We supply motion units to machine builders, who fit them into small inspection, dispensing and pick-and-place machines. They need a direct-driven linear axis that arrives complete: a linear motor stage with position feedback and a cable chain, in two strokes. It is bolted down level, plugged in and run all day in clean, dry indoor air. Space beside the axis is short, so the chain counts in every size. The builder must be able to change worn running parts with hand tools.

The machine frame, the payload plate and the cable already exist, so their interfaces are fixed.

| Need | Target or limit |
|---|---|
| Volume | 150 of each stroke a year |
| Strokes | 406.4 mm and 203.2 mm |
| Payload | 2 kg, level, speeding up at 1 g |
| Thrust | 26.7 N continuous, 36 N peak |
| Top speed | 2 m/s |
| Repeatability | 10 µm |
| Supply | 48 V DC |
| Width | 125 mm at most |
| Height, at any position | 85 mm at most |
| Length, without the outgoing lead | stroke + 140 mm at most |
| Mass | 4.5 kg long, 3 kg short, at most |
| Machine frame | one row of 6-32 threads at 101.6 mm pitch; seat flat to 0.25 mm/m |
| Payload plate | four 6-32 screws on 49.5 x 44.5 mm |
| Host cable | 15-way high-density D-sub, shell size E, 4-40 screw locks |
| Service | worn running parts changed with hand tools |

## Design

**What 2 kg at 1 g asks of the motor**

I allow 0.6 kg for the carriage and its share of chain and leads. Then (2 + 0.6) x 9.81 = 25.5 N, which leaves 1.2 N of the 26.7 N for friction. The motor should therefore give more than its rating.

Speed is limited by the stroke too. At 1 g, reaching 2 m/s takes 2²/(2 x 9.81) = 204 mm, and braking takes as much again: 408 mm, more than the long stroke. Top speed is for light loads. We must ask the buyer whether that is enough: 2 m/s with 2 kg would take a longer stroke and a motor that pulls harder at speed.

**Fitting motor, guide, encoder and chain into 125 mm**

| Choice | Alternative | Why it loses | Taken |
|---|---|---|---|
| Motor | Track of magnets under a coil carriage | 406.4 + 47.4 = 454 mm of open magnets, which catch steel chips and screws | Two-phase stepper on a toothed steel platen; its two magnets ride in the carriage |
| Guide | Two miniature rails beside the platen | Both must be set level with the platen's teeth to hold a 0.045 mm gap; the platen's own lands are ground together with the teeth | Rollers on the platen's own lands and flanks |
| Side guide | Fixed rollers on both flanks | Platen width errors become play or jamming | Two fixed rollers, one sprung |
| Chain's moving end | Flush with the top plate | Pins 24.9 mm apart in height give a 12.5 mm radius; the chain needs 18 mm | On top of the plate: 39.9 mm apart, 20 mm radius |

The platen is thus stator and guideway in one. The magnets hold the carriage down, so no rollers are needed underneath.

**Teeth that pull at a 0.045 mm gap**

The platen's teeth have a 1.016 mm pitch. Phase B stands 23.75 pitches from phase A, so a full step is 0.254 mm. One lamination holds all four cores, and its die fixes this stagger. Ninety-five sheets make a 34.2 mm stack over a 34.3 mm toothed band.

I estimate 31 N at 1.6 A rms and 37 N at 3.5 A peak, at the weakest place in a pitch. At a 0.050 mm gap the peak falls to about 35.6 N, below target, so the gap must be set on each carriage. A foil on a ledge of each side block does that, in 0.005 mm steps. The housing rests on these foils through a rebate, and the pull does not depend on friction under the side screws.

The windings lose 2 x 1.6² x 0.8 = 4.1 W, which leaves through housing and platen. At 2 m/s the current alternates at 2000/1.016 = 1970 Hz. With 7 mH, the reactance is 87 ohm, and 48 V drives only about half an ampere. About 10 N remains.

**Carrying 540 N of magnetic pull**

The pull reaches an estimated 540 N when the motor holds at peak current. With payload and carriage weight, four rollers carry (540 + 26)/4 = 141 N each, and about 160 N when speeding up. Bearing 624 has a static rating of some 490 N. Its 5 mm width fits on the land beside the teeth.

The lands are the weak side. At 160 N, a 13 mm roller with 4.6 mm of contact presses with about 440 MPa. Mild steel begins to yield under a line contact at about 1.8 x 235 = 420 MPa. Hard chrome resists wear but does not strengthen the steel below it. The platen is therefore of S355, which begins to yield at about 1.8 x 355 = 640 MPa; thrust has to be measured on that steel, as its peak has little to spare.

The stack hangs in epoxy. Even if its near end face alone held, the bond would see 540/(34.2 x 12) = 1.3 MPa.

**Keeping the carriage straight**

Two guide rollers stand 50 mm apart on the right flank. The third sits on a rocker at the left. Its spring gives 46 N at 8.5 mm from the pivot, and the roller is 10 mm away: 46 x 8.5/10 = 39 N. Each fixed roller carries half. At 1 g the 2 kg payload may sit 19.5 x 50/19.6 = 50 mm off the centre line before one lifts; the readhead and chain take a few millimetres of that on their side.

**Pieces, materials and processes**

| Piece | Material | Process at this volume | What it asks of the shape |
|---|---|---|---|
| Bases | 6061-T6 | Milled from 10 mm plate, black anodised | Two set-ups; holes from both faces |
| Platens | Structural steel S355, chromed | Sawn, ground, grooved in two cuts, ground again, chromed | 60° vees; epoxy fills them flush |
| Laminations | M270-35A, 0.35 mm | Stamped, tips ground | 0.2 mm punch radii; 28,500 a year justify a die |
| Housing, side blocks, rocker, top plate, readhead bracket | 6061-T6 | Milled, black anodised | Reamed holes and threads plugged during anodising |
| Rocker pin | Stainless 303 | Turned, broached, ground | Undercuts for the wheel |
| Preload spring | Spring steel | Coiled | Closed ends |

Bearings, shoulder screws, magnets, bumpers, chain, encoder and connectors are bought. Shoulder screws in reamed pilots carry the rollers; nothing is pressed in.

**Encoder, leads and the end of travel**

A 1 µm magnetic readhead rides 0.4 mm above a tape on the base. The tape's near edge lies 25 mm to the side of the motor's magnets. The readhead also gives the two end limits.

A 4.8 mm motor lead and a 4.2 mm encoder lead share the 16 mm chain and end in one 15-way D-sub. A 20 mm bend is only 4.2 diameters of the motor lead, so both must be high-flex grades rated for it.

There is no brake; the amplifier stops the carriage. The controller must limit speed near the ends: with 2 kg, an estimated 1 m/s at 50 mm and 1.5 m/s at 160 mm. Bumpers come in after 1.6 mm of overtravel and take 0.5 x 2.6 x 0.5² = 0.3 J.

**Building it and changing a roller**

1. Bake the stack, glue in the magnets, line the slots and wind the coils.
2. Clamp the stack in the housing, pot it and grind the poles.
3. Fit rollers and rocker to the side blocks. Gauge the gap on a platen under the magnets' pull, then glue on the matching foils and screw the blocks to the housing.
4. Screw the platen to the base from below and stick down the tape.
5. Slide the carriage on from one end over a non-magnetic foil, then set the spring.
6. Fit bumpers, top plate, readhead, chain and leads.

To change rollers, slacken the rocker's spring, remove the near bumper, slide the carriage off that end over the same non-magnetic foil and undo the two screws of a side block. The gap foil stays on its ledge, but new support rollers differ slightly in size and play, so the gap is gauged again, and other foils are glued on if it is off. The motor lead needs a plug on the carriage, ahead of the chain, so that the part that flexes can be changed too. Still to be worked out are a five-pole plug for 1.6 A rms and 3.5 A peak, a seat that keeps it clear of chain and payload, and how either lead's other end comes out of the shared D-sub with hand tools. The model that follows has no such plug, and neither stage can be released until it has.

**Verdicts and weak spots**

| Target | Verdict |
|---|---|
| 150 of each a year | About six stages a week in all, which suits the processes chosen; the hours for potting, grinding and gauging each are still to be worked out |
| Strokes | Met: 406.4 and 203.2 mm, plus 1.6 mm at each end |
| 2 kg at 1 g | To be tested; needs 25.5 N plus friction, and holds only at low speed |
| 26.7 N / 36 N | To be tested; estimates 31 N / 37 N at 0.045 mm. Half a foil step and a bowed seat can make that 0.045 + 0.0025 + 0.003 = 0.0505 mm, which misses the peak: foils must be chosen to leave 0.045 mm or less, and the rollers and lands checked for the higher pull |
| 2 m/s | To be tested with a light load; missed with 2 kg |
| 10 µm repeatability | To be tested |
| 48 V | Met for the motor, which runs on a 48 V bus; the encoder's 5 V, 0.03 A must come from the amplifier |
| Width 125 mm | Met: 113.8 mm over the left side block |
| Height 85 mm | Met: about 75 mm at the long chain's loop, carriage at the near end |
| Length, stroke + 140 mm | Met: about 526 and 324 mm over the chain's loop at the far end |
| Mass | Met by estimate: 3.9 and 2.6 kg |
| Frame | Holes met: six or four, counterbored. Peak thrust on the worst seat to be tested: 0.08 mm of bow over the short base moves the gap by 0.08 x (64/319)² = 0.003 mm |
| Payload plate | Met: 49.5 x 44.5 mm |
| Host cable | Connector met: 15-way, shell E, 4-40 locks, 3.5 A peak on 5 A contacts. We must ask the buyer for the cable's pin order and wire sizes |
| Hand-tool service | Met for the guide rollers, whose screws are open from below once the carriage is off; to be tested for the support rollers, which may need new gap foils; missed for the motor lead, which is potted into the forcer; open for the encoder lead, which comes off with the readhead but shares the D-sub |
| All-day running | To be tested: the lands, pressed with 440 MPa where S355 begins to yield at 640 MPa, the flexing leads, and the windings' temperature at 1.6 A rms |

These weak spots remain:

- Peak thrust has a thin margin and depends on the gap; it stays open until the foils are chosen as above and the thrust is measured.
- The track has no covers, so the air must stay clean.
- The chain rises up to 28 mm above the payload face, and a wide payload must stay clear of it; the buyer has yet to give us the payload plate's outline.
- A hit much faster than 0.5 m/s crushes the bumper onto its screw. A machine that must survive an amplifier fault needs its own buffers. Whether the buyer will fit them is not settled; if not, the stage needs larger bumpers.

design.py (build123d, millimetres) builds the pieces and their assembly, and ends with product, the parts list, where each made piece names the folder of its shop programs. Its other words: bodies: what moves as one, the first standing still; joins: how the copies of a body hold; joints: a tree, each at 0 in the pose drawn; loops: pins that close a linkage; couples: gears, screws, belts and cables; springs: their two ends; cables: drawn only; order: each copy with the way it comes from, and how far; show: about six seconds of the product at work; stands: false if it is held, hung or bolted down; mounted: what a wall, door or bench holds; carries: the load of its use; yearly: how many are made in a year; spec: the ratings, loads, sizes and flows of such a product; drives: what moves each axis; tools: tool points with their payload. Part 1 of 2:

FILE: design.py
"""Linear stepper stage with magnetic encoder and cable chain: the long and the short one, side by side."""
import functools
import math

from build123d import *


# Threads: major diameter, pitch, tap drill, clearance hole
M2 = (2, 0.4, 1.6, 2.2)
M3 = (3, 0.5, 2.5, 3.4)
M4 = (4, 0.7, 3.3, 4.5)
M5 = (5, 0.8, 4.2, 5.5)
UNC4 = (2.85, 0.635, 2.25, 3.05)  # 4-40 UNC
UNC6 = (3.5, 0.794, 2.7, 3.8)  # 6-32 UNC
UNF10 = (4.83, 0.794, 4.05, 5.1)  # 10-32 UNF
UNC6_BORE, UNC6_BORE_DEEP = 6.5, 3.7  # counterbore for a No. 6 cap screw
M3_BORE, M3_BORE_DEEP = 6, 3.3  # counterbore for ISO 4762 M3
EDGE = 0.4  # chamfer on milled edges
LEAD_IN = 0.3

# The two stages; x runs across them, y along the travel
LONG, SHORT = 0, 1
STAGES = (LONG, SHORT)
NAME = ("Long", "Short")
STROKE = (406.4, 203.2)
STAGE_X = (0, -146.6)
POSE = (0, 200)
FORCE, PEAK_FORCE, SPEED = 26.7, 36, 2000  # N, N, mm/s
PAYLOAD = 2
ATTRACTION = 540  # N by which the motor pulls the forcer onto its rollers when it holds with peak current; 420 without current

# Base
BASE_W, BASE_T = 101.6, 6.35
BASE_L = [stroke + 116 for stroke in STROKE]
BASE_CORNER = 1
HOST_X, HOST_Y, HOST_PITCH = 56.4, 8, 101.6  # holes for the host's No. 6 screws

# Platen, flush with the base's left edge and far end
PLATEN_W, PLATEN_H, PLATEN_START = 49.8, 11.95, 25.4
PLATEN_L = [length - PLATEN_START for length in BASE_L]
PLATEN_X, PLATEN_TOP = PLATEN_W / 2, BASE_T + PLATEN_H
PLATEN_Y = [PLATEN_START + length / 2 for length in PLATEN_L]
PITCH, TOOTH, BAND = 1.016, 0.508, 34.3  # teeth, and the width of the toothed band between the two lands
GROOVE_DEEP = 0.44
GROOVES = [2 * int(length / PITCH / 2 - 0.5) for length in PLATEN_L]
FIX_ACROSS, FIX_PITCH, FIX_PAIRS = 24.4, 171.45, (3, 2)  # 10-32 holes underneath
FIX_DEEP, FIX_SCREW_L = 6.4, 11.1
FIX_HEAD, FIX_SUNK, FIX_SINK = 10.4, 0.3, 82  # flat head, how far it is sunk into the base's underside, its angle

# Bumpers catch overtravel. Each takes 0.3 J, the loaded carriage at 0.5 m/s, with all rollers on the platen; from higher speeds the motor brakes
BUMPER_D, BUMPER_H, BUMPER_IN = 12.7, 5, 7.2
BUMPER_BORE, BUMPER_SCREW_L, BUMPER_TAP = 8, 8, 6.5
BUSH_D, BUSH_BORE, BUSH_H = 6, 4.2, 2.7  # the rubber is bonded to a steel bush, on which the screw is tight

# Forcer; its sizes count from the middle of the carriage, on the platen's top
GAP = 0.045  # air gap
FORCER_L, FORCER_W, FORCER_H = 60.3, 50.4, 21.6
FORCER_LOW = 0.35  # the housing stands back from the poles, so that grinding them leaves it untouched
WINDOW_L, WINDOW_W, WINDOW_R = 45, 43, 4.2  # the resin is poured in here
TOP_HOLES = (25.4, 53.3)  # 6-32, across and along
TOP_TAP = 6.5
NOTCH_R, NOTCH_DEEP = 7.2, 8  # room for a support roller
LEAD_X, LEAD_Z, LEAD_HOLE = 6.8, 16, 6
GROMMET_D, GROMMET_T = 8, 1.5  # its flange
CLAMP_X, CLAMP_Z, CLAMP_L = 14.6, 8.9, 6  # two M3 set screws press the stack square against its pocket's far wall
EARTH_AT, EARTH_L = (-7.9, 15.3), 12  # earth stud; its tag and nut lie in the potting
TAG_D, TAG_T, TAG_W, TAG_BEND, TAG_TAIL = 6, 0.4, 2.5, 5, 10
START_Y = PLATEN_Y[LONG] - STROKE[LONG] / 2
CARRIAGE_Y = [START_Y + pose for pose in POSE]

# Motor, over air gap and chrome: at the weakest place of a pitch 31 N with 1.6 A rms and 37 N with 3.5 A; 10 N are left at 2 m/s on 48 V
# Each phase is two cores, a magnet between them and a winding round the inner poles; the magnets face each other with like poles
# One lamination holds all four cores, so the die sets the stagger of their teeth; the thin bridges between them saturate
POLE_TEETH, POLE_TIP, SLIT_ANGLE = 5, 0.38, 55  # teeth widen toward their roots, so that only the tips saturate
PUNCH_R = 0.2  # at the root of every slit and slot
POLE_L = (POLE_TEETH - 1) * PITCH + POLE_TIP
POLE_STEP = 6.5 * PITCH  # one pole of a core meets teeth where the other meets grooves
CORE_STEP = 12 * PITCH  # the two cores of a phase are in step
PHASE_STEP = 23.75 * PITCH  # phase B is a quarter pitch off: 0.254 mm a full step
SHEET, VARNISH, SHEETS = 0.35, 0.01, 95  # the strip's bonding varnish is baked to make one stack of them
CORE_L, CORE_H = POLE_STEP + POLE_L, 12
STACK_L, STACK_W, STACK_TOP = round(PHASE_STEP + CORE_STEP + CORE_L, 1), SHEETS * (SHEET + VARNISH) - VARNISH, GAP + CORE_H
SLOT_W, SLOT_H = POLE_STEP - POLE_L, 7.3
MAGNET = (34, 1, 10)
BRIDGE = 0.45  # above and below each magnet, and above and below the window between the phases
PARTING_W, PARTING_H = PHASE_STEP - CORE_STEP - CORE_L, 6  # a slot, and a window over it, keep each phase's flux out of the other
PARTING_FROM, PARTING_TO = PARTING_H + BRIDGE, CORE_H - BRIDGE  # the window; the stack screws press between its two bridges
NEST_W, NEST_H = CORE_STEP - CORE_L, MAGNET[2] + 0.1  # a magnet's nest, with a glue line all round
NEST_Z = CORE_H - BRIDGE - NEST_H / 2
LINER_T, LINER_OVER = 0.1, 0.2
COIL_W, COIL_H, COIL_CLEAR = 1.85, 6.8, 1  # 60 turns of 0.4 mm wire, four to a layer, 0.8 ohm, 7 mH
COIL_TOP = GAP + SLOT_H - LINER_T
COIL_END_X = STACK_W / 2 + COIL_CLEAR + COIL_W / 2
PHASE_Y = (-PHASE_STEP / 2, PHASE_STEP / 2)
WIRE_D, WIRE_APART, LEAD_END_Y = 1, 1.4, -17.5  # the resin grips 5 mm of the lead's jacket
STACK_PLAY, RIB_PLAY, RIB_W, RIB_SHORT = 0.15, 0.25, 4, 0.2  # the stack goes in from below, between two ribs, up to the pocket's roof

# Side blocks
BLOCK_L, BLOCK_W, BLOCK_LOW, BLOCK_TOP, BLOCK_CORNER = 75, 11.9, -1.3, 20.1, 0.8
BLOCK_IN, BLOCK_OUT = FORCER_W / 2, FORCER_W / 2 + BLOCK_W
SIDE_Y, SIDE_Z, SIDE_TAP, SIDE_SCREW_L = 26.3, 15.3, 6.5, 12.7
SIDE_HOLE, SIDE_BORE_DEEP = 4.1, 4.2  # oversize, so that the ledge carries the pull, not the screws
LEDGE_L, LEDGE_W, LEDGE_LOW, LEDGE_TOP, LEDGE_PLAY = 44, 2, 0.4, 4.4, 0.2  # the housing sits on it with a rebate
GAP_SHIM = 0.1  # on each ledge, in steps of 0.005; it sets the air gap, which is gauged on the platen, with the rollers under the magnets' pull
REBATE_X, REBATE_Z = BLOCK_IN - LEDGE_W - LEDGE_PLAY, LEDGE_TOP + GAP_SHIM
LIP_RELIEF = 0.6  # below the ledge, so that the rocker meets its stop before a block meets the platen's flank

# Rollers: bearing 624 on a low-head shoulder screw, whose head clamps the inner ring and whose shoulder fits a 4 H7 pilot
ROLLER_BORE, ROLLER_D, ROLLER_W, ROLLER_RING = 4, 13, 5, 6.9
SUPPORT_Y, SUPPORT_Z, SUPPORT_SPACER, SUPPORT_SPACER_D = 32, ROLLER_D / 2, 1.2, 8
GUIDE_X, GUIDE_Y, GUIDE_SPACER, GUIDE_SPACER_D = (PLATEN_W + ROLLER_D) / 2, 25, 3, 7
AXLE_D, AXLE_HEAD_D, AXLE_HEAD_H, AXLE_THREAD_L, AXLE_NECK = 3.99, 6.5, 1.5, 6, (2.3, 1)
SUPPORT_AXLE_L, GUIDE_AXLE_L = 12, 10
SUPPORT_PILOT, GUIDE_PILOT = SUPPORT_AXLE_L - ROLLER_W - SUPPORT_SPACER, GUIDE_AXLE_L - ROLLER_W - GUIDE_SPACER
AXLE_DRILL, PILOT_OVER, REAM_SHORT, GUIDE_TAP = 3.8, 0.3, 0.5, 9

# Rocker, which presses the third guide roller to the platen's left flank
ROCKER_FROM, ROCKER_TO, ROCKER_IN, ROCKER_H, ROCKER_R = -5.2, 23.3, 28.2, 8.4, 2.5
ROCKER_PLAY, ROCKER_ROOM = 0.1, 0.5
HUB_D, HUB_H = 7.2, 2.5  # the bore reaches below the line of roller and spring force, so the rocker lies along its pin and doesn't cock
PIVOT_X, PIVOT_Y, PIVOT_HOLE = 32, 10, 5  # reamed H7
ROCKER_SWING = round(math.degrees(ROCKER_ROOM / (ROCKER_TO - ROCKER_R - PIVOT_Y)), 2)  # until its tail meets the pocket's wall
JOURNAL_D, JOURNAL_L = PIVOT_HOLE - 0.03, ROCKER_H + HUB_H + 2 * ROCKER_PLAY  # the pin is screwed home on this shoulder, and the rocker stays free
PIVOT_PILOT, PIVOT_BREAK = 5, 0.1  # pilot and M3 thread as on the axles; 0.5 N m, with thread locker
PIVOT_LOW = BLOCK_LOW - HUB_H - ROCKER_PLAY
PIVOT_L, PIVOT_HEAD_D, PIVOT_HEAD_H = BLOCK_TOP - PIVOT_LOW, 6.4, 3
PIVOT_KEY, KEY_DEEP, KEY_DRILL, KEY_DRILL_DEEP = 2.5, 2, 2.6, 2.8  # hexagon socket, and its pilot with chip room
UNDERCUT_W, UNDERCUT_DEEP = 0.8, 0.1  # for the grinding wheel's corner
SPRING_Y, SPRING_Z = 18.5, BLOCK_LOW + ROCKER_H / 2
SPRING_D, SPRING_WIRE, SPRING_COILS, SPRING_FREE = 4, 0.8, 3, 7  # 46 N as fitted, which is 39 N at the roller
SEAT_D, SEAT_DEEP = 4.5, 1.5  # the spring's seat in the side block
SEAT_X = ROCKER_IN - ROCKER_ROOM - SEAT_DEEP
PRELOAD_L, PRELOAD_TAP = 5, 6.5
SPRING_L = BLOCK_OUT - PRELOAD_L - SEAT_X

# Top plate
PLATE_L, PLATE_W, PLATE_T = 63.5, 76.2, 6.35
EAR_L, EAR_R, PLATE_CORNER = 26.7, 4.2, 1  # the ear carries the chain and reaches the base's right edge
PLATE_TOP = FORCER_H + PLATE_T
PLATE_SCREW_L = 7.9
PAYLOAD_X, PAYLOAD_Y = (-21.1, 28.4), 22.25  # 6-32

# Encoder: a readhead over magnetic tape on the base
SCALE_X, SCALE_W, SCALE_T, FOIL_T = 72.3, 10, 1.5, 0.1
SCALE_L = [stroke + 25.4 for stroke in STROKE]
HEAD_L, HEAD_W, HEAD_H, RIDE = 32, 10, 24, 0.4
HEAD_X, HEAD_LOW = SCALE_X - PLATEN_X, SCALE_T + FOIL_T + RIDE - PLATEN_H
HEAD_HOLES, HEAD_HOLE_Z, HEAD_LEAD_Z = 18, 19.5, 15.5
HEAD_ADJUST = 1  # its two M3 fixing slots let it up or down so far; it is tightened lying on a gauge of the ride height
LAMP_D, LAMP_AT, LAMP_DEEP, LAMP_RIM = 3, (2.5, 21), 1.5, (3.8, 0.5)
HANGER_FLANGE, HANGER_LOW = 6, 3.7  # readhead bracket; its back lies against the side block, which lines the head up with the travel
HANGER_IN, HANGER_OUT = BLOCK_OUT, PLATE_W - PLATEN_X
HANGER_T = HEAD_X - HEAD_W / 2 - HANGER_IN
HANGER_HOLE_X, HANGER_HOLES = 46.8, 20

# Cable chain
LINK, LINK_W, LINK_H, LINK_INSIDE = 20, 22.5, 15, 16
LINKS = (25, 15)
CHEEK_T, CHEEK_PLAY, PIN_D, PIN_L, PIN_PLAY = 1.6, 0.15, 4, 1, 0.1  # pins and eyes lie inside the cheeks
BAR_L, BAR_T, LID_T, LID_GAP = 10, 2, 1.5, 0.3
TONGUE_W, TONGUE_L, SLIT_X, SLIT_W, SLIT_L = 7, 3.5, 5, 1.6, 12
LINK_BEND, LINK_BACK = 67, 4
CHAIN_X, FIXED_PIN_Y, MOVING_PIN_Y = 90.2, 88, -8.2
FIXED_PIN_Z, MOVING_PIN_Z = BASE_T + LINK_H / 2, PLATEN_TOP + PLATE_TOP + LINK_H / 2
CAMBER, CAMBER_FROM = 0.036, 35  # the loop's radius grows with the free upper run
FOOT_L, FOOT_T, FOOT_START, CHEEK_TOP, CHEEK_TOE = 24, 2.5, 4, 11, 8
FOOT_HOLES, FOOT_HOLE_Y = 8, -16
FOOT_SCREW_L, FOOT_HEAD = 8, 6.72

# Leads, ties and anchor
MOTOR_LEAD, ENCODER_LEAD, LEAD_APART = 4.8, 4.2, 4.8
SADDLE_W, SADDLE_T, SADDLE_L, POST_L = 5, 2, 10.5, 3  # the tooth or bridge that a tie goes round
BARB_L, BARB_H = 2, 1.2  # under the tooth's end, so that the tie can't slide off
SADDLE_TOP = LINK_H / 2 - MOTOR_LEAD / 2
TIE_W, TIE_T, TIE_HEAD, TIE_Y = 2.5, 1, (3.6, 4.7, 4.4), -31
ANCHOR, ANCHOR_T, ANCHOR_AT, ANCHOR_TIE_Y = 19, 1.5, (91.8, 9.8), 2
SLEEVE_L, SLEEVE_T, SLEEVE_Y = 20, 0.5, -12
SECOND_SLEEVE = [((94, -52, 13.5), (0, -50, 3)), ((88, -65, 12), (0, -30, 0))]  # on the way to the hood: place on its stage, and turn

# D-sub connectors, shell size E (IEC 60807-3); y counts from the mating plane; 15 high-density contacts
FLANGE, FLANGE_Y, JACK_APART = (12.5, 0.8, 30.8), 3.2, 25
PLUG_SHELL, SOCKET_SHELL, SHELL_T, SHELL_L = (8.4, 16.9), (7.9, 16.3), 0.4, 5.9
CONTACT_D, CONTACT_PITCH, CONTACT_ROWS, BACK = 0.8, 2.29, 1.98, (10.5, 4.5, 16)
HOOD_L, HOOD_T, HOOD_W, HOOD_WALL, HOOD_SEAM = 34, 19, 19.4, 1.5, 0.2
HOOD_R, HOOD_COLLAR, HOOD_PANEL = 1.2, (12, 1), (14, 11, 0.3)  # edge radius, collar round the cable, sunk panel in each side
HOOD_THROAT, FLANGE_PLAY = 10, 0.1  # the flange lies in a groove behind the throat's two lips
HOOD_EAR_L, HOOD_EAR_T, HOOD_EAR_W, HOOD_EAR_R = 8.5, 14, 30.8, 4.5
HOOD_SCREW_Y, HOOD_SCREW_APART, HOOD_SEAT, HOOD_RECESS, HOOD_MOUTH = 25, 15.4, 6, 4.8, 9.8
HOOD_EAR_END = FLANGE_Y + FLANGE[1] + HOOD_EAR_L
HOOD_SCREW_L, NUT_H = 14, 1.6
JACK_AF, JACK_HEAD, JACK_TAP = 4.75, (4.6, 3), 5
JACK_STUD_L, JACK_SCREW_L = HOOD_EAR_END + 2.5, HOOD_EAR_END - FLANGE_Y + 4
BOOT_STEPS, BOOT_BEND = [(HOOD_MOUTH, 17), (9.1, 27)], 45  # the host cable's boot: diameter and end angle of each step, radius of its bend
BOOT_DROOP, BOOT_RIM = 40, (10.6, 1)
HOST_CABLE, HOST_CABLE_L = 8, 40  # it runs on to the amplifier
HOOD_AT = [(100.5, -146.5), (-51, -151)]
HOOD_TURN = [(12, 2), (42, 3)]

LOW = (Align.CENTER, Align.CENTER, Align.MIN)
HIGH = (Align.CENTER, Align.CENTER, Align.MAX)


def drill_depth(thread, depth):
    return depth + 2 * thread[1]


def blind_thread(thread, depth):
    Hole(thread[0] / 2, depth)
    Hole(thread[2] / 2, drill_depth(thread, depth))


def lead_in_hole(diameter, depth=None, lead_in=LEAD_IN):
    CounterSinkHole(diameter / 2, diameter / 2 + lead_in, depth, 90)


def axle_pilot(depth, lead_in=LEAD_IN):
    lead_in_hole(ROLLER_BORE, depth + PILOT_OVER, lead_in)
    Hole(AXLE_DRILL / 2, depth + PILOT_OVER + REAM_SHORT)


def host_holes(stage):
    return [(HOST_X, HOST_Y + k * HOST_PITCH) for k in range(int(BASE_L[stage] / HOST_PITCH) + 1)]


def fix_holes(stage):
    """The platen's 10-32 holes, from its middle."""
    pairs = FIX_PAIRS[stage]
    return [(side * FIX_ACROSS / 2, (k - (pairs - 1) / 2) * FIX_PITCH) for k in range(pairs) for side in (-1, 1)]


def bumper_holes(stage):
    return [(0, end * (PLATEN_L[stage] / 2 - BUMPER_IN)) for end in (-1, 1)]


def foot_holes(x, pin_y):
    return [(x + side * FOOT_HOLES / 2, pin_y + FOOT_HOLE_Y) for side in (-1, 1)]


TOP_AT = [(sx * TOP_HOLES[0] / 2, sy * TOP_HOLES[1] / 2) for sy in (-1, 1) for sx in (-1, 1)]
PAYLOAD_AT = [(x, side * PAYLOAD_Y) for side in (-1, 1) for x in PAYLOAD_X]
HANGER_AT = [(HANGER_HOLE_X, side * HANGER_HOLES / 2) for side in (-1, 1)]
CLAMP_AT = [(-CLAMP_X, CLAMP_Z), (CLAMP_X, CLAMP_Z)]
CORE_Y = [phase + side * CORE_STEP / 2 for phase in PHASE_Y for side in (-1, 1)]
SLIT_Y = [core + side * POLE_STEP / 2 + (k - (POLE_TEETH - 2) / 2) * PITCH for core in CORE_Y for side in (-1, 1) for k in range(POLE_TEETH - 1)]
SLIT_HALF = (PITCH - POLE_TIP) / 2
SLIT_APEX = SLIT_HALF / math.tan(math.radians(SLIT_ANGLE / 2))
# Slots in the lamination's face, for the windings, under the magnets and between the phases: place, width, height
SLOTS = [*[(y, SLOT_W, SLOT_H) for y in CORE_Y], *[(y, NEST_W, NEST_Z - NEST_H / 2 - BRIDGE) for y in PHASE_Y], (0, PARTING_W, PARTING_H)]
# The stack's pocket, wide round each winding and narrow between the ribs: half width, from, to
POCKETS = [(WINDOW_W / 2, -STACK_L / 2 - STACK_PLAY, -RIB_W / 2), (WINDOW_W / 2, RIB_W / 2, STACK_L / 2), (STACK_W / 2 + RIB_PLAY, -2 * WINDOW_R, 2 * WINDOW_R)]


# ---- Base and platen: origin of the base at its near left bottom corner, of the platen in the middle of its top

def base(stage):
    with BuildPart() as plate:
        Box(BASE_W, BASE_L[stage], BASE_T, align=Align.MIN)
        fillet(plate.edges().filter_by(Axis.Z), BASE_CORNER)
        chamfer(plate.faces().sort_by(Axis.Z)[-1].edges(), EDGE)
        with Locations((0, 0, BASE_T)):
            with Locations(host_holes(stage)):
                CounterBoreHole(UNC6[3] / 2, UNC6_BORE / 2, UNC6_BORE_DEEP)
            with Locations(foot_holes(CHAIN_X, FIXED_PIN_Y)):
                Hole(M3[0] / 2)
        with Locations([Location((PLATEN_X + x, PLATEN_Y[stage] + y, 0), (180, 0, 0)) for x, y in fix_holes(stage)]):
            CounterSinkHole(UNF10[3] / 2, FIX_HEAD / 2 + FIX_SUNK * math.tan(math.radians(FIX_SINK / 2)), None, FIX_SINK)
    return plate.part


def make_long_base():
    return base(LONG)


def make_short_base():
    return base(SHORT)


@functools.cache
def grooves(stage):
    """The grooves between the teeth, and one along each land in which they end."""
    vee = [(-TOOTH / 2, 0), (0, -GROOVE_DEEP), (TOOTH / 2, 0)]
    with BuildPart() as ladder:
        with BuildSketch(Plane.XZ):
            with GridLocations(BAND, 1, 2, 1):
                Polygon(*vee, align=None)
        extrude(amount=PLATEN_L[stage] / 2, both=True)
        with BuildSketch(Plane.YZ.offset(-BAND / 2)):
            with GridLocations(PITCH, 1, GROOVES[stage], 1):
                Polygon(*vee, align=None)
        extrude(amount=BAND)
    return ladder.part


def platen(stage):
    with BuildPart() as bar:
        Box(PLATEN_W, PLATEN_L[stage], PLATEN_H, align=HIGH)
        chamfer(bar.faces().sort_by(Axis.Z)[-1].edges(), EDGE)
        with Locations([Location((x, y, -PLATEN_H), (180, 0, 0)) for x, y in fix_holes(stage)]):
            blind_thread(UNF10, FIX_DEEP)
        with Locations(bumper_holes(stage)):
            blind_thread(M4, BUMPER_TAP)
        add(grooves(stage), mode=Mode.SUBTRACT)
    return bar.part


def make_long_platen():
    return platen(LONG)


def make_short_platen():
    return platen(SHORT)


def groove_filler(stage):
    with BuildPart() as filler:
        add(grooves(stage))
        with Locations(bumper_holes(stage)):
            Hole(M4[0] / 2 + LEAD_IN, 1)
    return filler.part


def make_long_groove_filler():
    return groove_filler(LONG)


def make_short_groove_filler():
    return groove_filler(SHORT)


def make_bumper():
    with BuildPart() as bumper:
        Cylinder(BUMPER_D / 2, BUMPER_H, align=LOW)
        fillet(bumper.edges().sort_by(Axis.Z)[-1], 1)
        with Locations((0, 0, BUMPER_H)):
            CounterBoreHole(BUSH_D / 2, BUMPER_BORE / 2, BUMPER_H - BUSH_H)
    return bumper.part


def sleeve(diameter, bore, length):
    with BuildPart() as ring:
        Cylinder(diameter / 2, length, align=LOW)
        Hole(bore / 2)
    return ring.part


def make_bumper_sleeve():
    return sleeve(BUSH_D, BUSH_BORE, BUSH_H)


def strip(stage, thickness):
    with BuildPart() as tape:
        Box(SCALE_W, SCALE_L[stage], thickness, align=LOW)
    return tape.part


def make_long_scale():
    return strip(LONG, SCALE_T)


def make_short_scale():
    return strip(SHORT, SCALE_T)


def make_long_scale_foil():
    return strip(LONG, FOIL_T)


def make_short_scale_foil():
    return strip(SHORT, FOIL_T)


# ---- Forcer: housing, potting, side blocks, rocker, top plate and bracket have the carriage's origin

def motor_room():
    """The stack's pocket from below, and the window from above."""
    with BuildPart() as room:
        with BuildSketch(Plane.XY.offset(GAP)):
            for half, start, end in POCKETS:
                with Locations((0, (start + end) / 2)):
                    RectangleRounded(2 * half, end - start, WINDOW_R)
        extrude(amount=CORE_H)
        with BuildSketch(Plane.XY.offset(FORCER_H)):
            RectangleRounded(WINDOW_W, WINDOW_L, WINDOW_R)
        extrude(amount=STACK_TOP - RIB_SHORT - FORCER_H)
    return room.part


def make_forcer_housing():
    room = motor_room()
    with BuildPart() as housing:
        with BuildSketch(Plane.XY.offset(FORCER_LOW)):
            Rectangle(FORCER_W, FORCER_L)
        extrude(amount=FORCER_H - FORCER_LOW)
        chamfer(housing.faces().sort_by(Axis.Z)[-1].edges(), EDGE)
        add(room, mode=Mode.SUBTRACT)
        for side in (-1, 1):
            with BuildSketch(Plane.YZ.offset(side * BLOCK_IN)):
                with GridLocations(2 * SUPPORT_Y, 1, 2, 1):
                    SlotCenterToCenter(2 * SUPPORT_Z, 2 * NOTCH_R, rotation=90)
            extrude(amount=-side * NOTCH_DEEP, mode=Mode.SUBTRACT)
            with Locations((side * BLOCK_IN, 0, REBATE_Z)):
                Box(2 * (BLOCK_IN - REBATE_X), FORCER_L, REBATE_Z, align=HIGH, mode=Mode.SUBTRACT)
            with Locations([Location((side * BLOCK_IN, y, SIDE_Z), (0, side * 90, 0)) for y in (-SIDE_Y, SIDE_Y)]):
                blind_thread(UNC6, SIDE_TAP)
        with Locations([(x, y, FORCER_H) for x, y in TOP_AT]):
            blind_thread(UNC6, TOP_TAP)
        wall = (FORCER_L - WINDOW_L) / 2
        with Locations([Location((x, -FORCER_L / 2, z), (90, 0, 0)) for x, z in (*CLAMP_AT, EARTH_AT)]):
            Hole(M3[0] / 2, wall + 1)
        with Locations(LEAD_PLACE):
            lead_in_hole(LEAD_HOLE, wall + 1)
    return housing.part


def stack_outline():
    """Origin: the middle of its toothed face."""
    with BuildSketch() as slit:
        Polygon((-SLIT_HALF, 0), (SLIT_HALF, 0), (0, SLIT_APEX), align=None)
        fillet(slit.vertices().sort_by(Axis.Y)[-1], PUNCH_R)
    with BuildSketch() as outline:
        Rectangle(STACK_L, CORE_H, align=(Align.CENTER, Align.MIN))
        for y, width, height in SLOTS:
            with Locations((y, 0)):
                RectangleRounded(width, 2 * height, PUNCH_R, mode=Mode.SUBTRACT)
        with Locations([(y, 0) for y in SLIT_Y]):
            add(slit.sketch, mode=Mode.SUBTRACT)
        with Locations((0, (PARTING_FROM + PARTING_TO) / 2)):
            RectangleRounded(PARTING_W, PARTING_TO - PARTING_FROM, PUNCH_R, mode=Mode.SUBTRACT)
    return outline.sketch


def make_lamination():
    outline = stack_outline()
    with BuildPart() as lamination:
        with BuildSketch(Plane.YZ.offset(-SHEET / 2)):
            add(outline)
            with Locations([(y, NEST_Z) for y in PHASE_Y]):
                RectangleRounded(NEST_W, NEST_H, PUNCH_R, mode=Mode.SUBTRACT)
        extrude(amount=SHEET)
    return lamination.part


def make_magnet():
    with BuildPart() as magnet:
        Box(*MAGNET)
        chamfer(magnet.edges().filter_by(Axis.X), PUNCH_R / 2)
    return magnet.part


def make_slot_liner():
    with BuildPart() as liner:
        Box(STACK_W + 2 * LINER_OVER, SLOT_W, COIL_H + LINER_T, align=HIGH)
        fillet(liner.edges().filter_by(Axis.X).group_by(Axis.Z)[-1], PUNCH_R)
        with Locations((0, 0, -LINER_T)):
            Box(2 * STACK_W, SLOT_W - 2 * LINER_T, 2 * COIL_H, align=HIGH, mode=Mode.SUBTRACT)
    return liner.part


def make_winding():
    with BuildPart() as winding:
        with BuildSketch():
            RectangleRounded(2 * COIL_END_X + COIL_W, CORE_STEP + COIL_W, 0.8 * COIL_CLEAR + COIL_W)
            RectangleRounded(2 * COIL_END_X - COIL_W, CORE_STEP - COIL_W, 0.8 * COIL_CLEAR, mode=Mode.SUBTRACT)
        extrude(amount=-COIL_H)
    return winding.part


def make_earth_tag():
    """Origin in its eye, on the face that bears; the tail is bent up at +x."""
    with BuildPart() as tag:
        with BuildSketch():
            Circle(TAG_D / 2)
            Rectangle(TAG_BEND, TAG_W, align=(Align.MIN, Align.CENTER))
            Circle(M3[3] / 2, mode=Mode.SUBTRACT)
        extrude(amount=TAG_T)
        with Locations((TAG_BEND, 0, 0)):
            Box(TAG_T, TAG_W, TAG_TAIL, align=(Align.MAX, Align.CENTER, Align.MIN))
    return tag.part


def make_lead_grommet():
    """Origin under its flange; its neck lines the housing's wall and keeps the resin in."""
    with BuildPart() as grommet:
        Cylinder(GROMMET_D / 2, GROMMET_T, align=LOW)
        fillet(grommet.edges().sort_by(Axis.Z)[-1], GROMMET_T / 2)
        Cylinder(LEAD_HOLE / 2, (FORCER_L - WINDOW_L) / 2, align=HIGH)
        Hole(MOTOR_LEAD / 2 + 0.05)
    return grommet.part


LEAD_PLACE = Location((LEAD_X, -FORCER_L / 2, LEAD_Z), (90, 0, 0))
TAG_PLACE = Location((EARTH_AT[0], -WINDOW_L / 2, EARTH_AT[1]), (-90, 0, 0))
EARTH_NUT_PLACE = TAG_PLACE * Pos(0, 0, TAG_T)
CLAMP_PLACES = [Location((x, -STACK_L / 2 - CLAMP_L, z), (90, 0, 0)) for x, z in CLAMP_AT]
SHEET_PLACES = [Pos((k - (SHEETS - 1) / 2) * (SHEET + VARNISH), 0, GAP) for k in range(SHEETS)]
LINER_PLACES = [Pos(0, y, GAP + SLOT_H) for y in CORE_Y]
MAGNET_PLACES = [Pos(0, y, GAP + NEST_Z) for y in PHASE_Y]
WINDING_PLACES = [Pos(0, y, COIL_TOP) for y in PHASE_Y]


@functools.cache
def motor_wires():
    """The five cores of the motor lead inside the forcer: A+ and A- to the right, B+ and B- to the left, earth to its tag."""
    wires = []
    for phase, side, lift in ((PHASE_Y[0], 1, -WIRE_APART / 2), (PHASE_Y[1], -1, WIRE_APART / 2)):
        for outer in (1, -1):
            x, y, z = LEAD_X + (outer * side + 1) * WIRE_APART / 2, phase - outer * WIRE_APART, LEAD_Z + lift
            turn = 3.4 * WIRE_D
            corners = [(x - WIRE_APART / 2, LEAD_END_Y, z), (x - WIRE_APART / 2, y, z), (side * COIL_END_X, y, z), (side * COIL_END_X, y, COIL_TOP)]
            wires.append(FilletPolyline(*corners, radius=turn))
    x, y = LEAD_X - 1.3 * WIRE_APART, TAG_TAIL - WINDOW_L / 2 - TAG_W / 2
    corners = [(x, LEAD_END_Y, LEAD_Z), (x, y, LEAD_Z), (EARTH_AT[0] + TAG_BEND, y, LEAD_Z)]
    return wires + [FilletPolyline(*corners, radius=3.4 * WIRE_D)]


def make_potting():
    """Its underside is ground with the poles."""
    inside = [(LINER_PLACES, make_slot_liner()), (WINDING_PLACES, make_winding()), ([TAG_PLACE], make_earth_tag()), ([EARTH_NUT_PLACE], make_earth_nut())]
    room, outline, wires = motor_room(), stack_outline(), motor_wires()
    with BuildPart() as potting:
        add(room)
        split(bisect_by=Plane.XY.offset(FORCER_H - EDGE), keep=Keep.BOTTOM)
        with BuildSketch(Plane.YZ.offset(-STACK_W / 2)):
            with Locations((0, GAP)):
                add(outline)
        extrude(amount=STACK_W, mode=Mode.SUBTRACT)
        for places, piece in inside:
            with Locations(places):
                add(piece, mode=Mode.SUBTRACT)
        with Locations(CLAMP_PLACES):
            Cylinder(M3[0] / 2, CLAMP_L, align=HIGH, mode=Mode.SUBTRACT)
        with Locations(TAG_PLACE):
            Cylinder(M3[3] / 2, EARTH_L - (FORCER_L - WINDOW_L) / 2, align=LOW, mode=Mode.SUBTRACT)
        with Locations(Location((LEAD_X, LEAD_END_Y, LEAD_Z), (90, 0, 0))):
            Cylinder(MOTOR_LEAD / 2 + 0.05, WINDOW_L / 2 + LEAD_END_Y, align=LOW, mode=Mode.SUBTRACT)
        for wire in wires:
            with BuildSketch(Plane(wire @ 0, z_dir=wire % 0)):
                Circle(0.6 * WIRE_D)
            sweep(path=wire, mode=Mode.SUBTRACT)
    return potting.part


def side_block(side):
    with BuildPart() as block:
        with BuildSketch(Plane.XY.offset(BLOCK_LOW)):
            with Locations((side * (BLOCK_IN + BLOCK_OUT) / 2, 0)):
                Rectangle(BLOCK_W, BLOCK_L)
        extrude(amount=BLOCK_TOP - BLOCK_LOW)
        chamfer(block.faces().sort_by(Axis.X)[-1 if side > 0 else 0].edges(), BLOCK_CORNER)
        with Locations((side * (BLOCK_IN - LEDGE_W / 2), 0, LEDGE_LOW)):
            Box(LEDGE_W, LEDGE_L, LEDGE_TOP - LEDGE_LOW, align=LOW)
        with Locations((side * BLOCK_IN, 0, LEDGE_LOW)):
            Box(2 * LIP_RELIEF, BLOCK_L, LEDGE_LOW - BLOCK_LOW, align=HIGH, mode=Mode.SUBTRACT)
        with Locations([Location((side * BLOCK_OUT, y, SIDE_Z), (0, side * 90, 0)) for y in (-SIDE_Y, SIDE_Y)]):
            CounterBoreHole(SIDE_HOLE / 2, UNC6_BORE / 2, SIDE_BORE_DEEP)
        with Locations([Location((side * BLOCK_IN, y, SUPPORT_Z), (0, -side * 90, 0)) for y in (-SUPPORT_Y, SUPPORT_Y)]):
            axle_pilot(SUPPORT_PILOT)
            Hole(M3[0] / 2)
    return block.part


def make_gap_shim():
    with BuildPart() as shim:
        Box(LEDGE_W, LEDGE_L, GAP_SHIM, align=LOW)
    return shim.part


def make_right_side_block():
    with BuildPart() as block:
        add(side_block(1))
        with Locations([Location((GUIDE_X, y, BLOCK_LOW), (180, 0, 0)) for y in (-GUIDE_Y, GUIDE_Y)]):
            axle_pilot(GUIDE_PILOT)
            blind_thread(M3, GUIDE_TAP)
    return block.part


def make_left_side_block():
    roof = BLOCK_LOW + ROCKER_H + ROCKER_PLAY
    with BuildPart() as block:
        add(side_block(-1))
        with BuildSketch(Plane.XY.offset(BLOCK_LOW)):
            with Locations((ROCKER_ROOM - ROCKER_IN, (ROCKER_FROM + ROCKER_TO) / 2)):
                RectangleRounded(2 * BLOCK_W, ROCKER_TO - ROCKER_FROM + 2 * ROCKER_ROOM, ROCKER_R, align=(Align.MAX, Align.CENTER))
        extrude(amount=roof - BLOCK_LOW, mode=Mode.SUBTRACT)
        with Locations(Location((-SEAT_X, SPRING_Y, SPRING_Z), (0, -90, 0))):
            Cylinder(SEAT_D / 2, SEAT_DEEP, align=LOW, mode=Mode.SUBTRACT)
        with Locations(Location((-PIVOT_X, PIVOT_Y, roof), (180, 0, 0))):
            axle_pilot(PIVOT_PILOT, PIVOT_BREAK)
            Hole(M3[0] / 2)
    return block.part


def make_rocker():
    with BuildPart() as rocker:
        with BuildSketch(Plane.XY.offset(BLOCK_LOW)):
            with Locations((-(BLOCK_OUT + ROCKER_IN) / 2, (ROCKER_FROM + ROCKER_TO) / 2)):
                RectangleRounded(BLOCK_OUT - ROCKER_IN, ROCKER_TO - ROCKER_FROM, ROCKER_R)
        extrude(amount=ROCKER_H)
        with Locations(Location((-GUIDE_X, 0, BLOCK_LOW), (180, 0, 0))):
            axle_pilot(GUIDE_PILOT)
            Hole(M3[0] / 2)
        with Locations(Location((-PIVOT_X, PIVOT_Y, BLOCK_LOW - HUB_H), (180, 0, 0))):
            Cylinder(HUB_D / 2, HUB_H, align=HIGH)
            lead_in_hole(PIVOT_HOLE)
        with Locations(Location((-BLOCK_OUT, SPRING_Y, SPRING_Z), (0, -90, 0))):
            Hole(M5[0] / 2, PRELOAD_TAP)
            Hole(M5[2] / 2)
    return rocker.part


def make_preload_spring():
    with BuildPart() as spring:
        Cylinder(SPRING_D / 2, SPRING_L, align=LOW)
        Hole(SPRING_D / 2 - SPRING_WIRE)
    return spring.part


def make_rocker_pin():
    """Origin under the head; journal, pilot and thread toward +z, each behind its undercut."""
    thread_from = JOURNAL_L + PIVOT_PILOT
    steps = [(JOURNAL_D, 0, JOURNAL_L, JOURNAL_D - 2 * UNDERCUT_DEEP, UNDERCUT_W),
             (AXLE_D, JOURNAL_L, thread_from, AXLE_D - 2 * UNDERCUT_DEEP, UNDERCUT_W), (M3[0], thread_from, PIVOT_L, *AXLE_NECK)]
    with BuildPart() as pin:
        Cylinder(PIVOT_HEAD_D / 2, PIVOT_HEAD_H, align=HIGH)
        for diameter, start, end, neck_d, neck_l in steps:
            with Locations((0, 0, start)):
                Cylinder(neck_d / 2, neck_l, align=LOW)
            with Locations((0, 0, end)):
                Cylinder(diameter / 2, end - start - neck_l, align=HIGH)
        ends = pin.edges().filter_by(GeomType.CIRCLE).sort_by(Axis.Z)
        chamfer([ends[0], ends[-1]], EDGE)
        extrude(hex_socket(PIVOT_KEY, KEY_DEEP - PIVOT_HEAD_H, KEY_DEEP), amount=KEY_DEEP, mode=Mode.SUBTRACT)
        with Locations(Location((0, 0, -PIVOT_HEAD_H), (180, 0, 0))):
            Hole(KEY_DRILL / 2, KEY_DRILL_DEEP)
    return pin.part


def axle(length):
    """A shoulder screw of that shoulder length; origin under the head, shoulder and thread toward -z."""
    with BuildPart() as screw:
        Cylinder(AXLE_HEAD_D / 2, AXLE_HEAD_H, align=LOW)
        fillet(screw.edges().sort_by(Axis.Z)[-1], AXLE_HEAD_H / 2)
        add(shank(AXLE_D, length))
        with Locations((0, 0, -length)):
            Cylinder(AXLE_NECK[0] / 2, AXLE_NECK[1], align=HIGH)
        with Locations((0, 0, -length - AXLE_NECK[1])):
            add(shank(M3[0], AXLE_THREAD_L - AXLE_NECK[1]))
        extrude(hex_socket(2, AXLE_HEAD_H, AXLE_HEAD_H), amount=AXLE_HEAD_H, mode=Mode.SUBTRACT)
    return screw.part


def make_support_axle():
    return axle(SUPPORT_AXLE_L)


def make_guide_axle():
    return axle(GUIDE_AXLE_L)


def make_support_spacer():
    return sleeve(SUPPORT_SPACER_D, ROLLER_BORE + 0.05, SUPPORT_SPACER)


def make_guide_spacer():
    return sleeve(GUIDE_SPACER_D, ROLLER_BORE + 0.2, GUIDE_SPACER)


def make_roller_inner_ring():
    with BuildPart() as ring:
        Cylinder(ROLLER_RING / 2, ROLLER_W, align=LOW)
        Hole(ROLLER_BORE / 2)
    return ring.part


def make_roller_outer_ring():
    """With its balls and its two shields."""
    with BuildPart() as ring:
        Cylinder(ROLLER_D / 2, ROLLER_W, align=LOW)
        chamfer(ring.edges().filter_by(GeomType.CIRCLE), 0.2)
        Hole(ROLLER_RING / 2 + 0.05)
        with Locations((0, 0, 0), (0, 0, ROLLER_W)):
            Hole(ROLLER_D / 2 - 1.1, 0.3)
    return ring.part


def plate_outline():
    """Corners of the top plate, clockwise, each with its radius."""
    left, near, ear = -PLATEN_X, -PLATE_L / 2, EAR_L - PLATE_L / 2
    corners = [(left, near), (left, -near), (left + PLATE_W, -near), (left + PLATE_W, ear), (left + BASE_W, ear), (left + BASE_W, near)]
    return [(*corner, EAR_R if k == 3 else PLATE_CORNER) for k, corner in enumerate(corners)]


def make_top_plate():
    with BuildPart() as plate:
        with BuildSketch(Plane.XY.offset(FORCER_H)) as outline:
            Polygon(*[corner[:2] for corner in reversed(plate_outline())], align=None)
            for x, y, radius in plate_outline():
                fillet(outline.vertices().sort_by_distance((x, y, 0))[0], radius)
        extrude(amount=PLATE_T)
        chamfer(plate.faces().sort_by(Axis.Z)[-1].edges(), EDGE)
        with Locations((0, 0, PLATE_TOP)):
            with Locations(TOP_AT):
                CounterBoreHole(UNC6[3] / 2, UNC6_BORE / 2, UNC6_BORE_DEEP)
            with Locations(HANGER_AT):
                CounterBoreHole(M3[3] / 2, M3_BORE / 2, M3_BORE_DEEP)
            with Locations(PAYLOAD_AT):
                Hole(UNC6[0] / 2)
            with Locations(foot_holes(CHAIN_X - PLATEN_X, MOVING_PIN_Y)):
                Hole(M3[0] / 2)
    return plate.part


def make_readhead_bracket():
    with BuildPart() as bracket:
        with BuildSketch(Plane.XZ):
            with Locations((HANGER_IN, FORCER_H)):
                Rectangle(HANGER_T, FORCER_H - HANGER_LOW, align=(Align.MIN, Align.MAX))
                Rectangle(HANGER_OUT - HANGER_IN, HANGER_FLANGE, align=(Align.MIN, Align.MAX))
        extrude(amount=HEAD_L / 2, both=True)
        with Locations([(x, y, FORCER_H) for x, y in HANGER_AT]):
            Hole(M3[0] / 2)
        with Locations([Location((HANGER_IN, side * HEAD_HOLES / 2, HEAD_LOW + HEAD_HOLE_Z), (0, 90, 0)) for side in (-1, 1)]):
            Hole(M3[0] / 2)
    return bracket.part


def make_readhead():
    """Origin: the middle of its sensing face."""
    with BuildPart() as head:
        Box(HEAD_W, HEAD_L, HEAD_H, align=LOW)
        fillet(head.edges().filter_by(Axis.X), 1.2)
        with BuildSketch(Plane.YZ):
            with Locations([(side * HEAD_HOLES / 2, HEAD_HOLE_Z) for side in (-1, 1)]):
                SlotCenterToCenter(2 * HEAD_ADJUST, M3[3], rotation=90)
        extrude(amount=HEAD_W / 2, both=True, mode=Mode.SUBTRACT)
        with Locations(Location((0, -HEAD_L / 2, HEAD_LEAD_Z), (90, 0, 0))):
            Cone(3.4, 2.9, 4, align=LOW)
            Hole(ENCODER_LEAD / 2 + 0.05, 4)
        with Locations(Location((LAMP_AT[0], -HEAD_L / 2, LAMP_AT[1]), (90, 0, 0))):
            add(make_readhead_lamp(), mode=Mode.SUBTRACT)
    return head.part


def make_readhead_lamp():
    with BuildPart() as lamp:
        Cylinder(LAMP_D / 2, 2 * LAMP_DEEP)
        fillet(lamp.edges().sort_by(Axis.Z)[-1], 0.45 * LAMP_D)
        with Locations((0, 0, -LAMP_DEEP)):
            Cylinder(LAMP_RIM[0] / 2, LAMP_RIM[1], align=LOW)
    return lamp.part


# ---- Cable chain: a link's origin is its first pin, the second lies at +y, the inside of the loop at +z

def neighbour_room(way):
    """What the cheek of the next link (way 1) or the last one (way -1) sweeps round the joint."""
    r = LINK_H / 2 + CHEEK_PLAY
    with BuildSketch() as room:
        Circle(r)
        with Locations((-way * TONGUE_L, 0)):
            Rectangle(LINK, 2 * r, align=(Align.MIN if way > 0 else Align.MAX, Align.CENTER))
        Rectangle(LINK, LINK_H, rotation=way * LINK_BEND, align=(Align.MIN if way > 0 else Align.MAX, Align.CENTER))
    return room.sketch


def eyes_at(y):
    """Blind eyes in the outer cheeks, for the previous link's pins."""
    with Locations(Location((0, y, 0), (0, 90, 0))):
        Cylinder((PIN_D + PIN_PLAY) / 2, LINK_W - 2 * (CHEEK_T - PIN_L - PIN_PLAY), mode=Mode.SUBTRACT)


def pins_at(y):
    with Locations([Location((side * (LINK_W / 2 - CHEEK_T - CHEEK_PLAY), y, 0), (0, side * 90, 0)) for side in (-1, 1)]):
        Cylinder(PIN_D / 2, CHEEK_PLAY + PIN_L, align=LOW)


def make_chain_link():
    after, before = neighbour_room(1), neighbour_room(-1)
    outer = LINK_W / 2 - CHEEK_T
    with BuildPart() as link:
        with BuildSketch(Plane.YZ.offset(outer)):  # outer cheek
            Circle(LINK_H / 2)
            Rectangle(LINK, LINK_H, align=(Align.MIN, Align.CENTER))
            with Locations((LINK, 0)):
                add(after, mode=Mode.SUBTRACT)
        extrude(amount=CHEEK_T)
        with BuildSketch(Plane.YZ.offset(LINK_INSIDE / 2)):  # inner cheek
            with Locations((LINK, 0)):
                Circle(LINK_H / 2)
            Rectangle(LINK, LINK_H, align=(Align.MIN, Align.CENTER))
            add(before, mode=Mode.SUBTRACT)
        extrude(amount=outer - LINK_INSIDE / 2 - CHEEK_PLAY)
        with BuildSketch(Plane.YZ.offset(outer - CHEEK_PLAY)):  # web between the two
            Rectangle(LINK, LINK_H, align=(Align.MIN, Align.CENTER))
            add(before, mode=Mode.SUBTRACT)
            with Locations((LINK, 0)):
                add(after, mode=Mode.SUBTRACT)
        extrude(amount=CHEEK_PLAY)
        mirror(about=Plane.YZ)
        eyes_at(0)
        pins_at(LINK)
        with Locations((0, LINK / 2, LINK_H / 2)):  # cross bar
            Box(LINK_INSIDE, BAR_L, BAR_T, align=HIGH)
        with BuildSketch(Plane.XY.offset(-LINK_H / 2)):  # zip lid: its tongue lies in the next lid's notch
            with Locations((0, LINK / 2)):
                Rectangle(LINK_INSIDE - 2 * CHEEK_PLAY, LINK - 2 * LID_GAP)
                Rectangle(LINK_INSIDE, BAR_L)
                with GridLocations(2 * SLIT_X, 1, 2, 1):
                    SlotOverall(SLIT_L, SLIT_W, rotation=90, mode=Mode.SUBTRACT)
            with Locations((0, LINK)):
                RectangleRounded(TONGUE_W, 2 * TONGUE_L, 1)
            RectangleRounded(TONGUE_W + 2 * LID_GAP, 2 * TONGUE_L + 4 * LID_GAP, 1, mode=Mode.SUBTRACT)
        extrude(amount=LID_T)
    return link.part


def chain_bracket(eyes):
    """Origin on its joint, foot toward -y. With eyes it takes a link's pins, without it has pins of its own."""
    outer, low, room = LINK_W / 2 - CHEEK_T, -LINK_H / 2, neighbour_room(1)
    cheek = [(0, low), (0, -low), (-CHEEK_TOP, -low), (-FOOT_L, low + CHEEK_TOE), (-FOOT_L, low)]
    ear_x, ear_t = (outer, CHEEK_T) if eyes else (LINK_INSIDE / 2, outer - LINK_INSIDE / 2 - CHEEK_PLAY)
    with BuildPart() as bracket:
        with BuildSketch(Plane.YZ.offset(LINK_INSIDE / 2)):
            Polygon(*cheek, align=None)
            add(room, mode=Mode.SUBTRACT)
        extrude(amount=(LINK_W - LINK_INSIDE) / 2)
        with BuildSketch(Plane.YZ.offset(ear_x)):
            Polygon(*cheek, align=None)
            Circle(LINK_H / 2)
        extrude(amount=ear_t)
        mirror(about=Plane.YZ)
        (eyes_at if eyes else pins_at)(0)
        with Locations((0, -(FOOT_L + FOOT_START) / 2, low)):
            Box(LINK_INSIDE, FOOT_L - FOOT_START, FOOT_T, align=LOW)
        with Locations((0, POST_L - FOOT_L, low + SADDLE_TOP)):  # tooth for the tie, on a post
            Box(SADDLE_W, SADDLE_L + POST_L, SADDLE_T, align=(Align.CENTER, Align.MAX, Align.MAX))
            Box(SADDLE_W, POST_L, SADDLE_TOP, align=(Align.CENTER, Align.MAX, Align.MAX))
        with Locations((0, -FOOT_L - SADDLE_L, low + SADDLE_TOP - SADDLE_T)):
            Box(SADDLE_W, BARB_L, BARB_H, align=(Align.CENTER, Align.MIN, Align.MAX))
        with Locations([(x, y, low + FOOT_T) for x, y in foot_holes(0, 0)]):
            CounterSinkHole(M3[3] / 2, FOOT_HEAD / 2, FOOT_T, 90)
    return bracket.part


def make_fixed_chain_bracket():
    return chain_bracket(eyes=False)


def make_moving_chain_bracket():
    return chain_bracket(eyes=True)


@functools.cache
def chain_pins(stage, position):
    """(y, z) of each pin with the carriage at that position: along the base, round the loop, back to the top plate."""
    end = (START_Y + position + MOVING_PIN_Y, MOVING_PIN_Z)

    def laid(loop_y):
        radius = (MOVING_PIN_Z - FIXED_PIN_Z) / 2 + CAMBER * max(0, loop_y - end[0] - CAMBER_FROM)
        run, centre_z = loop_y - FIXED_PIN_Y, FIXED_PIN_Z + radius
        wrap = 1.5 * math.pi - math.atan2(end[1] - centre_z, loop_y - end[0]) - math.acos(radius / math.dist(end, (loop_y, centre_z)))

        def point(s):
            turn = min(max(s - run, 0) / radius, wrap)
            straight = s - run - radius * turn
            return (loop_y + radius * math.sin(turn) + straight * math.cos(turn), centre_z - radius * math.cos(turn) + straight * math.sin(turn))

        s, pins = 0, [point(0)]
        for _ in range(LINKS[stage]):
            s += LINK
            while (short := LINK - math.dist(point(s), pins[-1])) > 1e-6:  # a link is a chord of the loop
                s += short
            pins.append(point(s))
        return pins

    low, high = max(end[0], FIXED_PIN_Y) + 1, end[0] + LINKS[stage] * LINK
    while high - low > 1e-5:  # the loop lies where the last pin meets the moving bracket
        middle = (low + high) / 2
        low, high = (low, middle) if laid(middle)[-1][0] > end[0] else (middle, high)
    return laid(low)


def link_headings(stage, position):
    pins = chain_pins(stage, position)
    return [(math.degrees(math.atan2(b[1] - a[1], b[0] - a[0])) + 90) % 360 - 90 for a, b in zip(pins, pins[1:])]


def link_bends(stage, position):
    headings = link_headings(stage, position)
    return [b - a for a, b in zip([0] + headings, headings)]


def link_places(stage):
    return [Location((STAGE_X[stage] + CHAIN_X, *pin), (heading, 0, 0)) for pin, heading in zip(chain_pins(stage, POSE[stage]), link_headings(stage, POSE[stage]))]

# ---- Ties, anchor and sleeve

def make_cable_tie():
    """Closed round both leads and a saddle; origin in the middle of the saddle's top."""
    wide, high = LEAD_APART + MOTOR_LEAD + 0.2, MOTOR_LEAD + SADDLE_T + 0.1
    with BuildPart() as tie:
        with BuildSketch(Plane.XZ):
            with Locations((0, high / 2 - SADDLE_T)):
                RectangleRounded(wide + 2 * TIE_T, high + 2 * TIE_T, MOTOR_LEAD / 2 + TIE_T)
                RectangleRounded(wide, high, MOTOR_LEAD / 2, mode=Mode.SUBTRACT)
        extrude(amount=TIE_W / 2, both=True)
        with Locations((wide / 2 + TIE_HEAD[0] / 2, 0, high / 2 - SADDLE_T)):
            Box(*TIE_HEAD)
    return tie.part


def make_tie_anchor():
    with BuildPart() as anchor:
        with BuildSketch():
            RectangleRounded(ANCHOR, ANCHOR, 1.5)
        extrude(amount=ANCHOR_T)
        with Locations((CHAIN_X - ANCHOR_AT[0], ANCHOR_TIE_Y, ANCHOR_T)):
            Box(SADDLE_W, SADDLE_L, SADDLE_TOP - ANCHOR_T, align=LOW)
            Box(SADDLE_W, TIE_W + 1.5, SADDLE_TOP - SADDLE_T - ANCHOR_T, align=LOW, mode=Mode.SUBTRACT)
    return anchor.part


def make_lead_sleeve():
    with BuildPart() as sleeve:
        with BuildSketch(Plane.XZ):
            SlotCenterToCenter(LEAD_APART, MOTOR_LEAD + 0.1 + 2 * SLEEVE_T)
            SlotCenterToCenter(LEAD_APART, MOTOR_LEAD + 0.1, mode=Mode.SUBTRACT)
        extrude(amount=SLEEVE_L / 2, both=True)
    return sleeve.part


# ---- D-sub connectors: origin on the mating plane, each reaches toward +y, its flange stands upright

JACK_AT = [(0, side * JACK_APART / 2) for side in (-1, 1)]
CONTACT_AT = [(row * CONTACT_ROWS, (k - 2 + (0.25 if row else -0.25)) * CONTACT_PITCH) for row in (-1, 0, 1) for k in range(5)]


def across(y):
    """A sketch plane at y, x to the right and z up; it extrudes toward -y."""
    return Plane.XZ.offset(-y)


def d_shape(size, grow=0):
    with BuildSketch() as shape:
        Trapezoid(size[1] + 2 * grow + 1, size[0] + 2 * grow, 80, rotation=90)
        fillet(shape.vertices(), 2.4 + grow)
    return shape.sketch


def d_sub_body():
    with BuildPart() as body:
        with BuildSketch(across(FLANGE_Y)):
            RectangleRounded(FLANGE[0], FLANGE[2], 1)
            with Locations(JACK_AT):
                Circle(UNC4[3] / 2, mode=Mode.SUBTRACT)
        extrude(amount=-FLANGE[1])
        with BuildSketch(across(FLANGE_Y + FLANGE[1])):
            RectangleRounded(BACK[0], BACK[2], 2.5)
        extrude(amount=-BACK[1])
    return body.part


def make_stage_plug():
    outside, inside = d_shape(PLUG_SHELL, SHELL_T), d_shape(PLUG_SHELL)
    with BuildPart() as plug:
        add(d_sub_body())
        with BuildSketch(across(FLANGE_Y)):
            add(outside)
            add(inside, mode=Mode.SUBTRACT)
            with Locations(CONTACT_AT):
                Circle(CONTACT_D / 2)
        extrude(amount=SHELL_L)
    return plug.part


def make_host_socket():
    outside = d_shape(SOCKET_SHELL)
    with BuildPart() as socket:
        add(d_sub_body())
        with BuildSketch(across(FLANGE_Y)):
            add(outside)
            with Locations([(x, -z) for x, z in CONTACT_AT]):
                Circle(CONTACT_D / 2, mode=Mode.SUBTRACT)
        extrude(amount=SHELL_L + 0.3)
    return socket.part


def make_hood_half():
    """The half toward +x; the other is the same piece, turned about y."""
    ear_y = FLANGE_Y + FLANGE[1]
    screws = [(HOOD_SCREW_Y, side * HOOD_SCREW_APART / 2) for side in (-1, 1)]
    with BuildPart() as half:
        with Locations((0, HOOD_SEAM, 0)):
            Box(HOOD_T, HOOD_L - HOOD_SEAM, HOOD_W, align=(Align.CENTER, Align.MIN, Align.CENTER))
        fillet(half.edges().filter_by(Axis.Y) + half.faces().sort_by(Axis.Y)[-1].edges(), HOOD_R)
        with BuildSketch(across(HOOD_L)):
            Circle(HOOD_COLLAR[0] / 2)
        extrude(amount=-HOOD_COLLAR[1])
        with Locations((HOOD_T / 2, (HOOD_SCREW_Y - HOOD_RECESS / 2) / 2, 0)):
            Box(2 * HOOD_PANEL[2], *HOOD_PANEL[:2], mode=Mode.SUBTRACT)
        with BuildSketch() as ear:
            with Locations((0, ear_y)):
                Rectangle(HOOD_EAR_T, HOOD_EAR_L, align=(Align.CENTER, Align.MIN))
            fillet(ear.vertices().group_by(Axis.Y)[-1], HOOD_EAR_R)
        extrude(amount=HOOD_EAR_W / 2, both=True)
        with Locations((0, ear_y, 0)):
            Box(HOOD_T - 2 * HOOD_WALL, HOOD_L - 2 * HOOD_WALL - ear_y, HOOD_W - 2 * HOOD_WALL, align=(Align.CENTER, Align.MIN, Align.CENTER), mode=Mode.SUBTRACT)
            Box(FLANGE[0] + 2 * FLANGE_PLAY, FLANGE[1] + FLANGE_PLAY, HOOD_EAR_W, align=(Align.CENTER, Align.MAX, Align.CENTER), mode=Mode.SUBTRACT)
        Box(HOOD_THROAT, 2 * ear_y, HOOD_EAR_W, mode=Mode.SUBTRACT)
        with BuildSketch(Plane.YZ):  # the screws' bosses leave the cable's way open
            with Locations((HOOD_SCREW_Y, 0)):
                Rectangle(HOOD_RECESS + 2, HOOD_W - 2 * HOOD_WALL)
                Rectangle(HOOD_RECESS + 2, HOOD_MOUTH, mode=Mode.SUBTRACT)
        extrude(amount=HOOD_T / 2 - HOOD_WALL)
        with Locations([Location((HOOD_T / 2, y, z), (0, 90, 0)) for y, z in screws]):
            CounterBoreHole(M2[3] / 2, HOOD_RECESS / 2, HOOD_T / 2 - HOOD_SEAT)
        with Locations([Location((0, HOOD_EAR_END, z), (-90, 0, 0)) for _, z in JACK_AT]):
            Cylinder(UNC4[3] / 2, HOOD_EAR_L, align=HIGH, mode=Mode.SUBTRACT)
        with Locations(Location((0, HOOD_L, 0), (-90, 0, 0))):
            Hole(HOOD_MOUTH / 2, 3 * HOOD_WALL)
        split(bisect_by=Plane.YZ)
    return half.part


def make_jackpost():
    """Hexagon between the two flanges, tapped 4-40 in front, with a stud through the stage's hood; axis z."""
    with BuildPart() as post:
        with BuildSketch():
            RegularPolygon(JACK_AF / 2, 6, major_radius=False)
        extrude(amount=FLANGE_Y, both=True)
        Cylinder(UNC4[0] / 2, JACK_STUD_L, align=LOW)
        with Locations((0, 0, -FLANGE_Y)):
            Hole(UNC4[0] / 2, JACK_TAP)
    return post.part


def make_host_boot():
    """Origin in the hood's mouth; it leaves along z and bends toward +x."""
    bend = Axis((BOOT_BEND, 0, 0), (0, 1, 0))
    with BuildPart() as boot:
        for diameter, angle in BOOT_STEPS:
            with BuildSketch():
                Circle(diameter / 2)
                Circle(HOST_CABLE / 2 + 0.05, mode=Mode.SUBTRACT)
            revolve(axis=bend, revolution_arc=angle)
        with BuildSketch():
            Circle(HOOD_MOUTH / 2)
            Circle(HOST_CABLE / 2 + 0.05, mode=Mode.SUBTRACT)
        extrude(amount=-2 * HOOD_WALL - HOOD_COLLAR[1])
        with BuildSketch(Plane.XY.offset(-2 * HOOD_WALL - HOOD_COLLAR[1])):
            Circle(BOOT_RIM[0] / 2)
            Circle(HOST_CABLE / 2 + 0.05, mode=Mode.SUBTRACT)
        extrude(amount=-BOOT_RIM[1])
    return boot.part


# ---- Screws and nuts: origin on the face that bears, or on the top of a flat head or set screw, shank toward -z

def hex_socket(across_flats, top, deep):
    with BuildSketch(Plane.XY.offset(top - deep)) as socket:
        RegularPolygon(across_flats / 2, 6, major_radius=False)
    return socket.sketch


def shank(d, length):
    with BuildPart() as rod:
        Cylinder(d / 2, length, align=HIGH)
        chamfer(rod.edges().sort_by(Axis.Z)[0], 0.12 * d)
    return rod.part


def cap_screw(d, length, head_d, head_h, key, crown=0.1):
    with BuildPart() as screw:
        Cylinder(head_d / 2, head_h, align=LOW)
        fillet(screw.edges().sort_by(Axis.Z)[-1], crown * head_h)
        add(shank(d, length))
        extrude(hex_socket(key, head_h, 0.55 * head_h), amount=head_h, mode=Mode.SUBTRACT)
    return screw.part


def flat_screw(d, length, head_d, angle, key):
    head_h = (head_d - d) / 2 / math.tan(math.radians(angle / 2))
    with BuildPart() as screw:
        Cone(d / 2, head_d / 2, head_h, align=HIGH)
        add(shank(d, length))
        extrude(hex_socket(key, 0, 0.7 * head_h), amount=head_h, mode=Mode.SUBTRACT)
    return screw.part


def set_screw(d, length, key):
    with BuildPart() as screw:
        add(shank(d, length))
        extrude(hex_socket(key, 0, 1.6), amount=2, mode=Mode.SUBTRACT)
    return screw.part
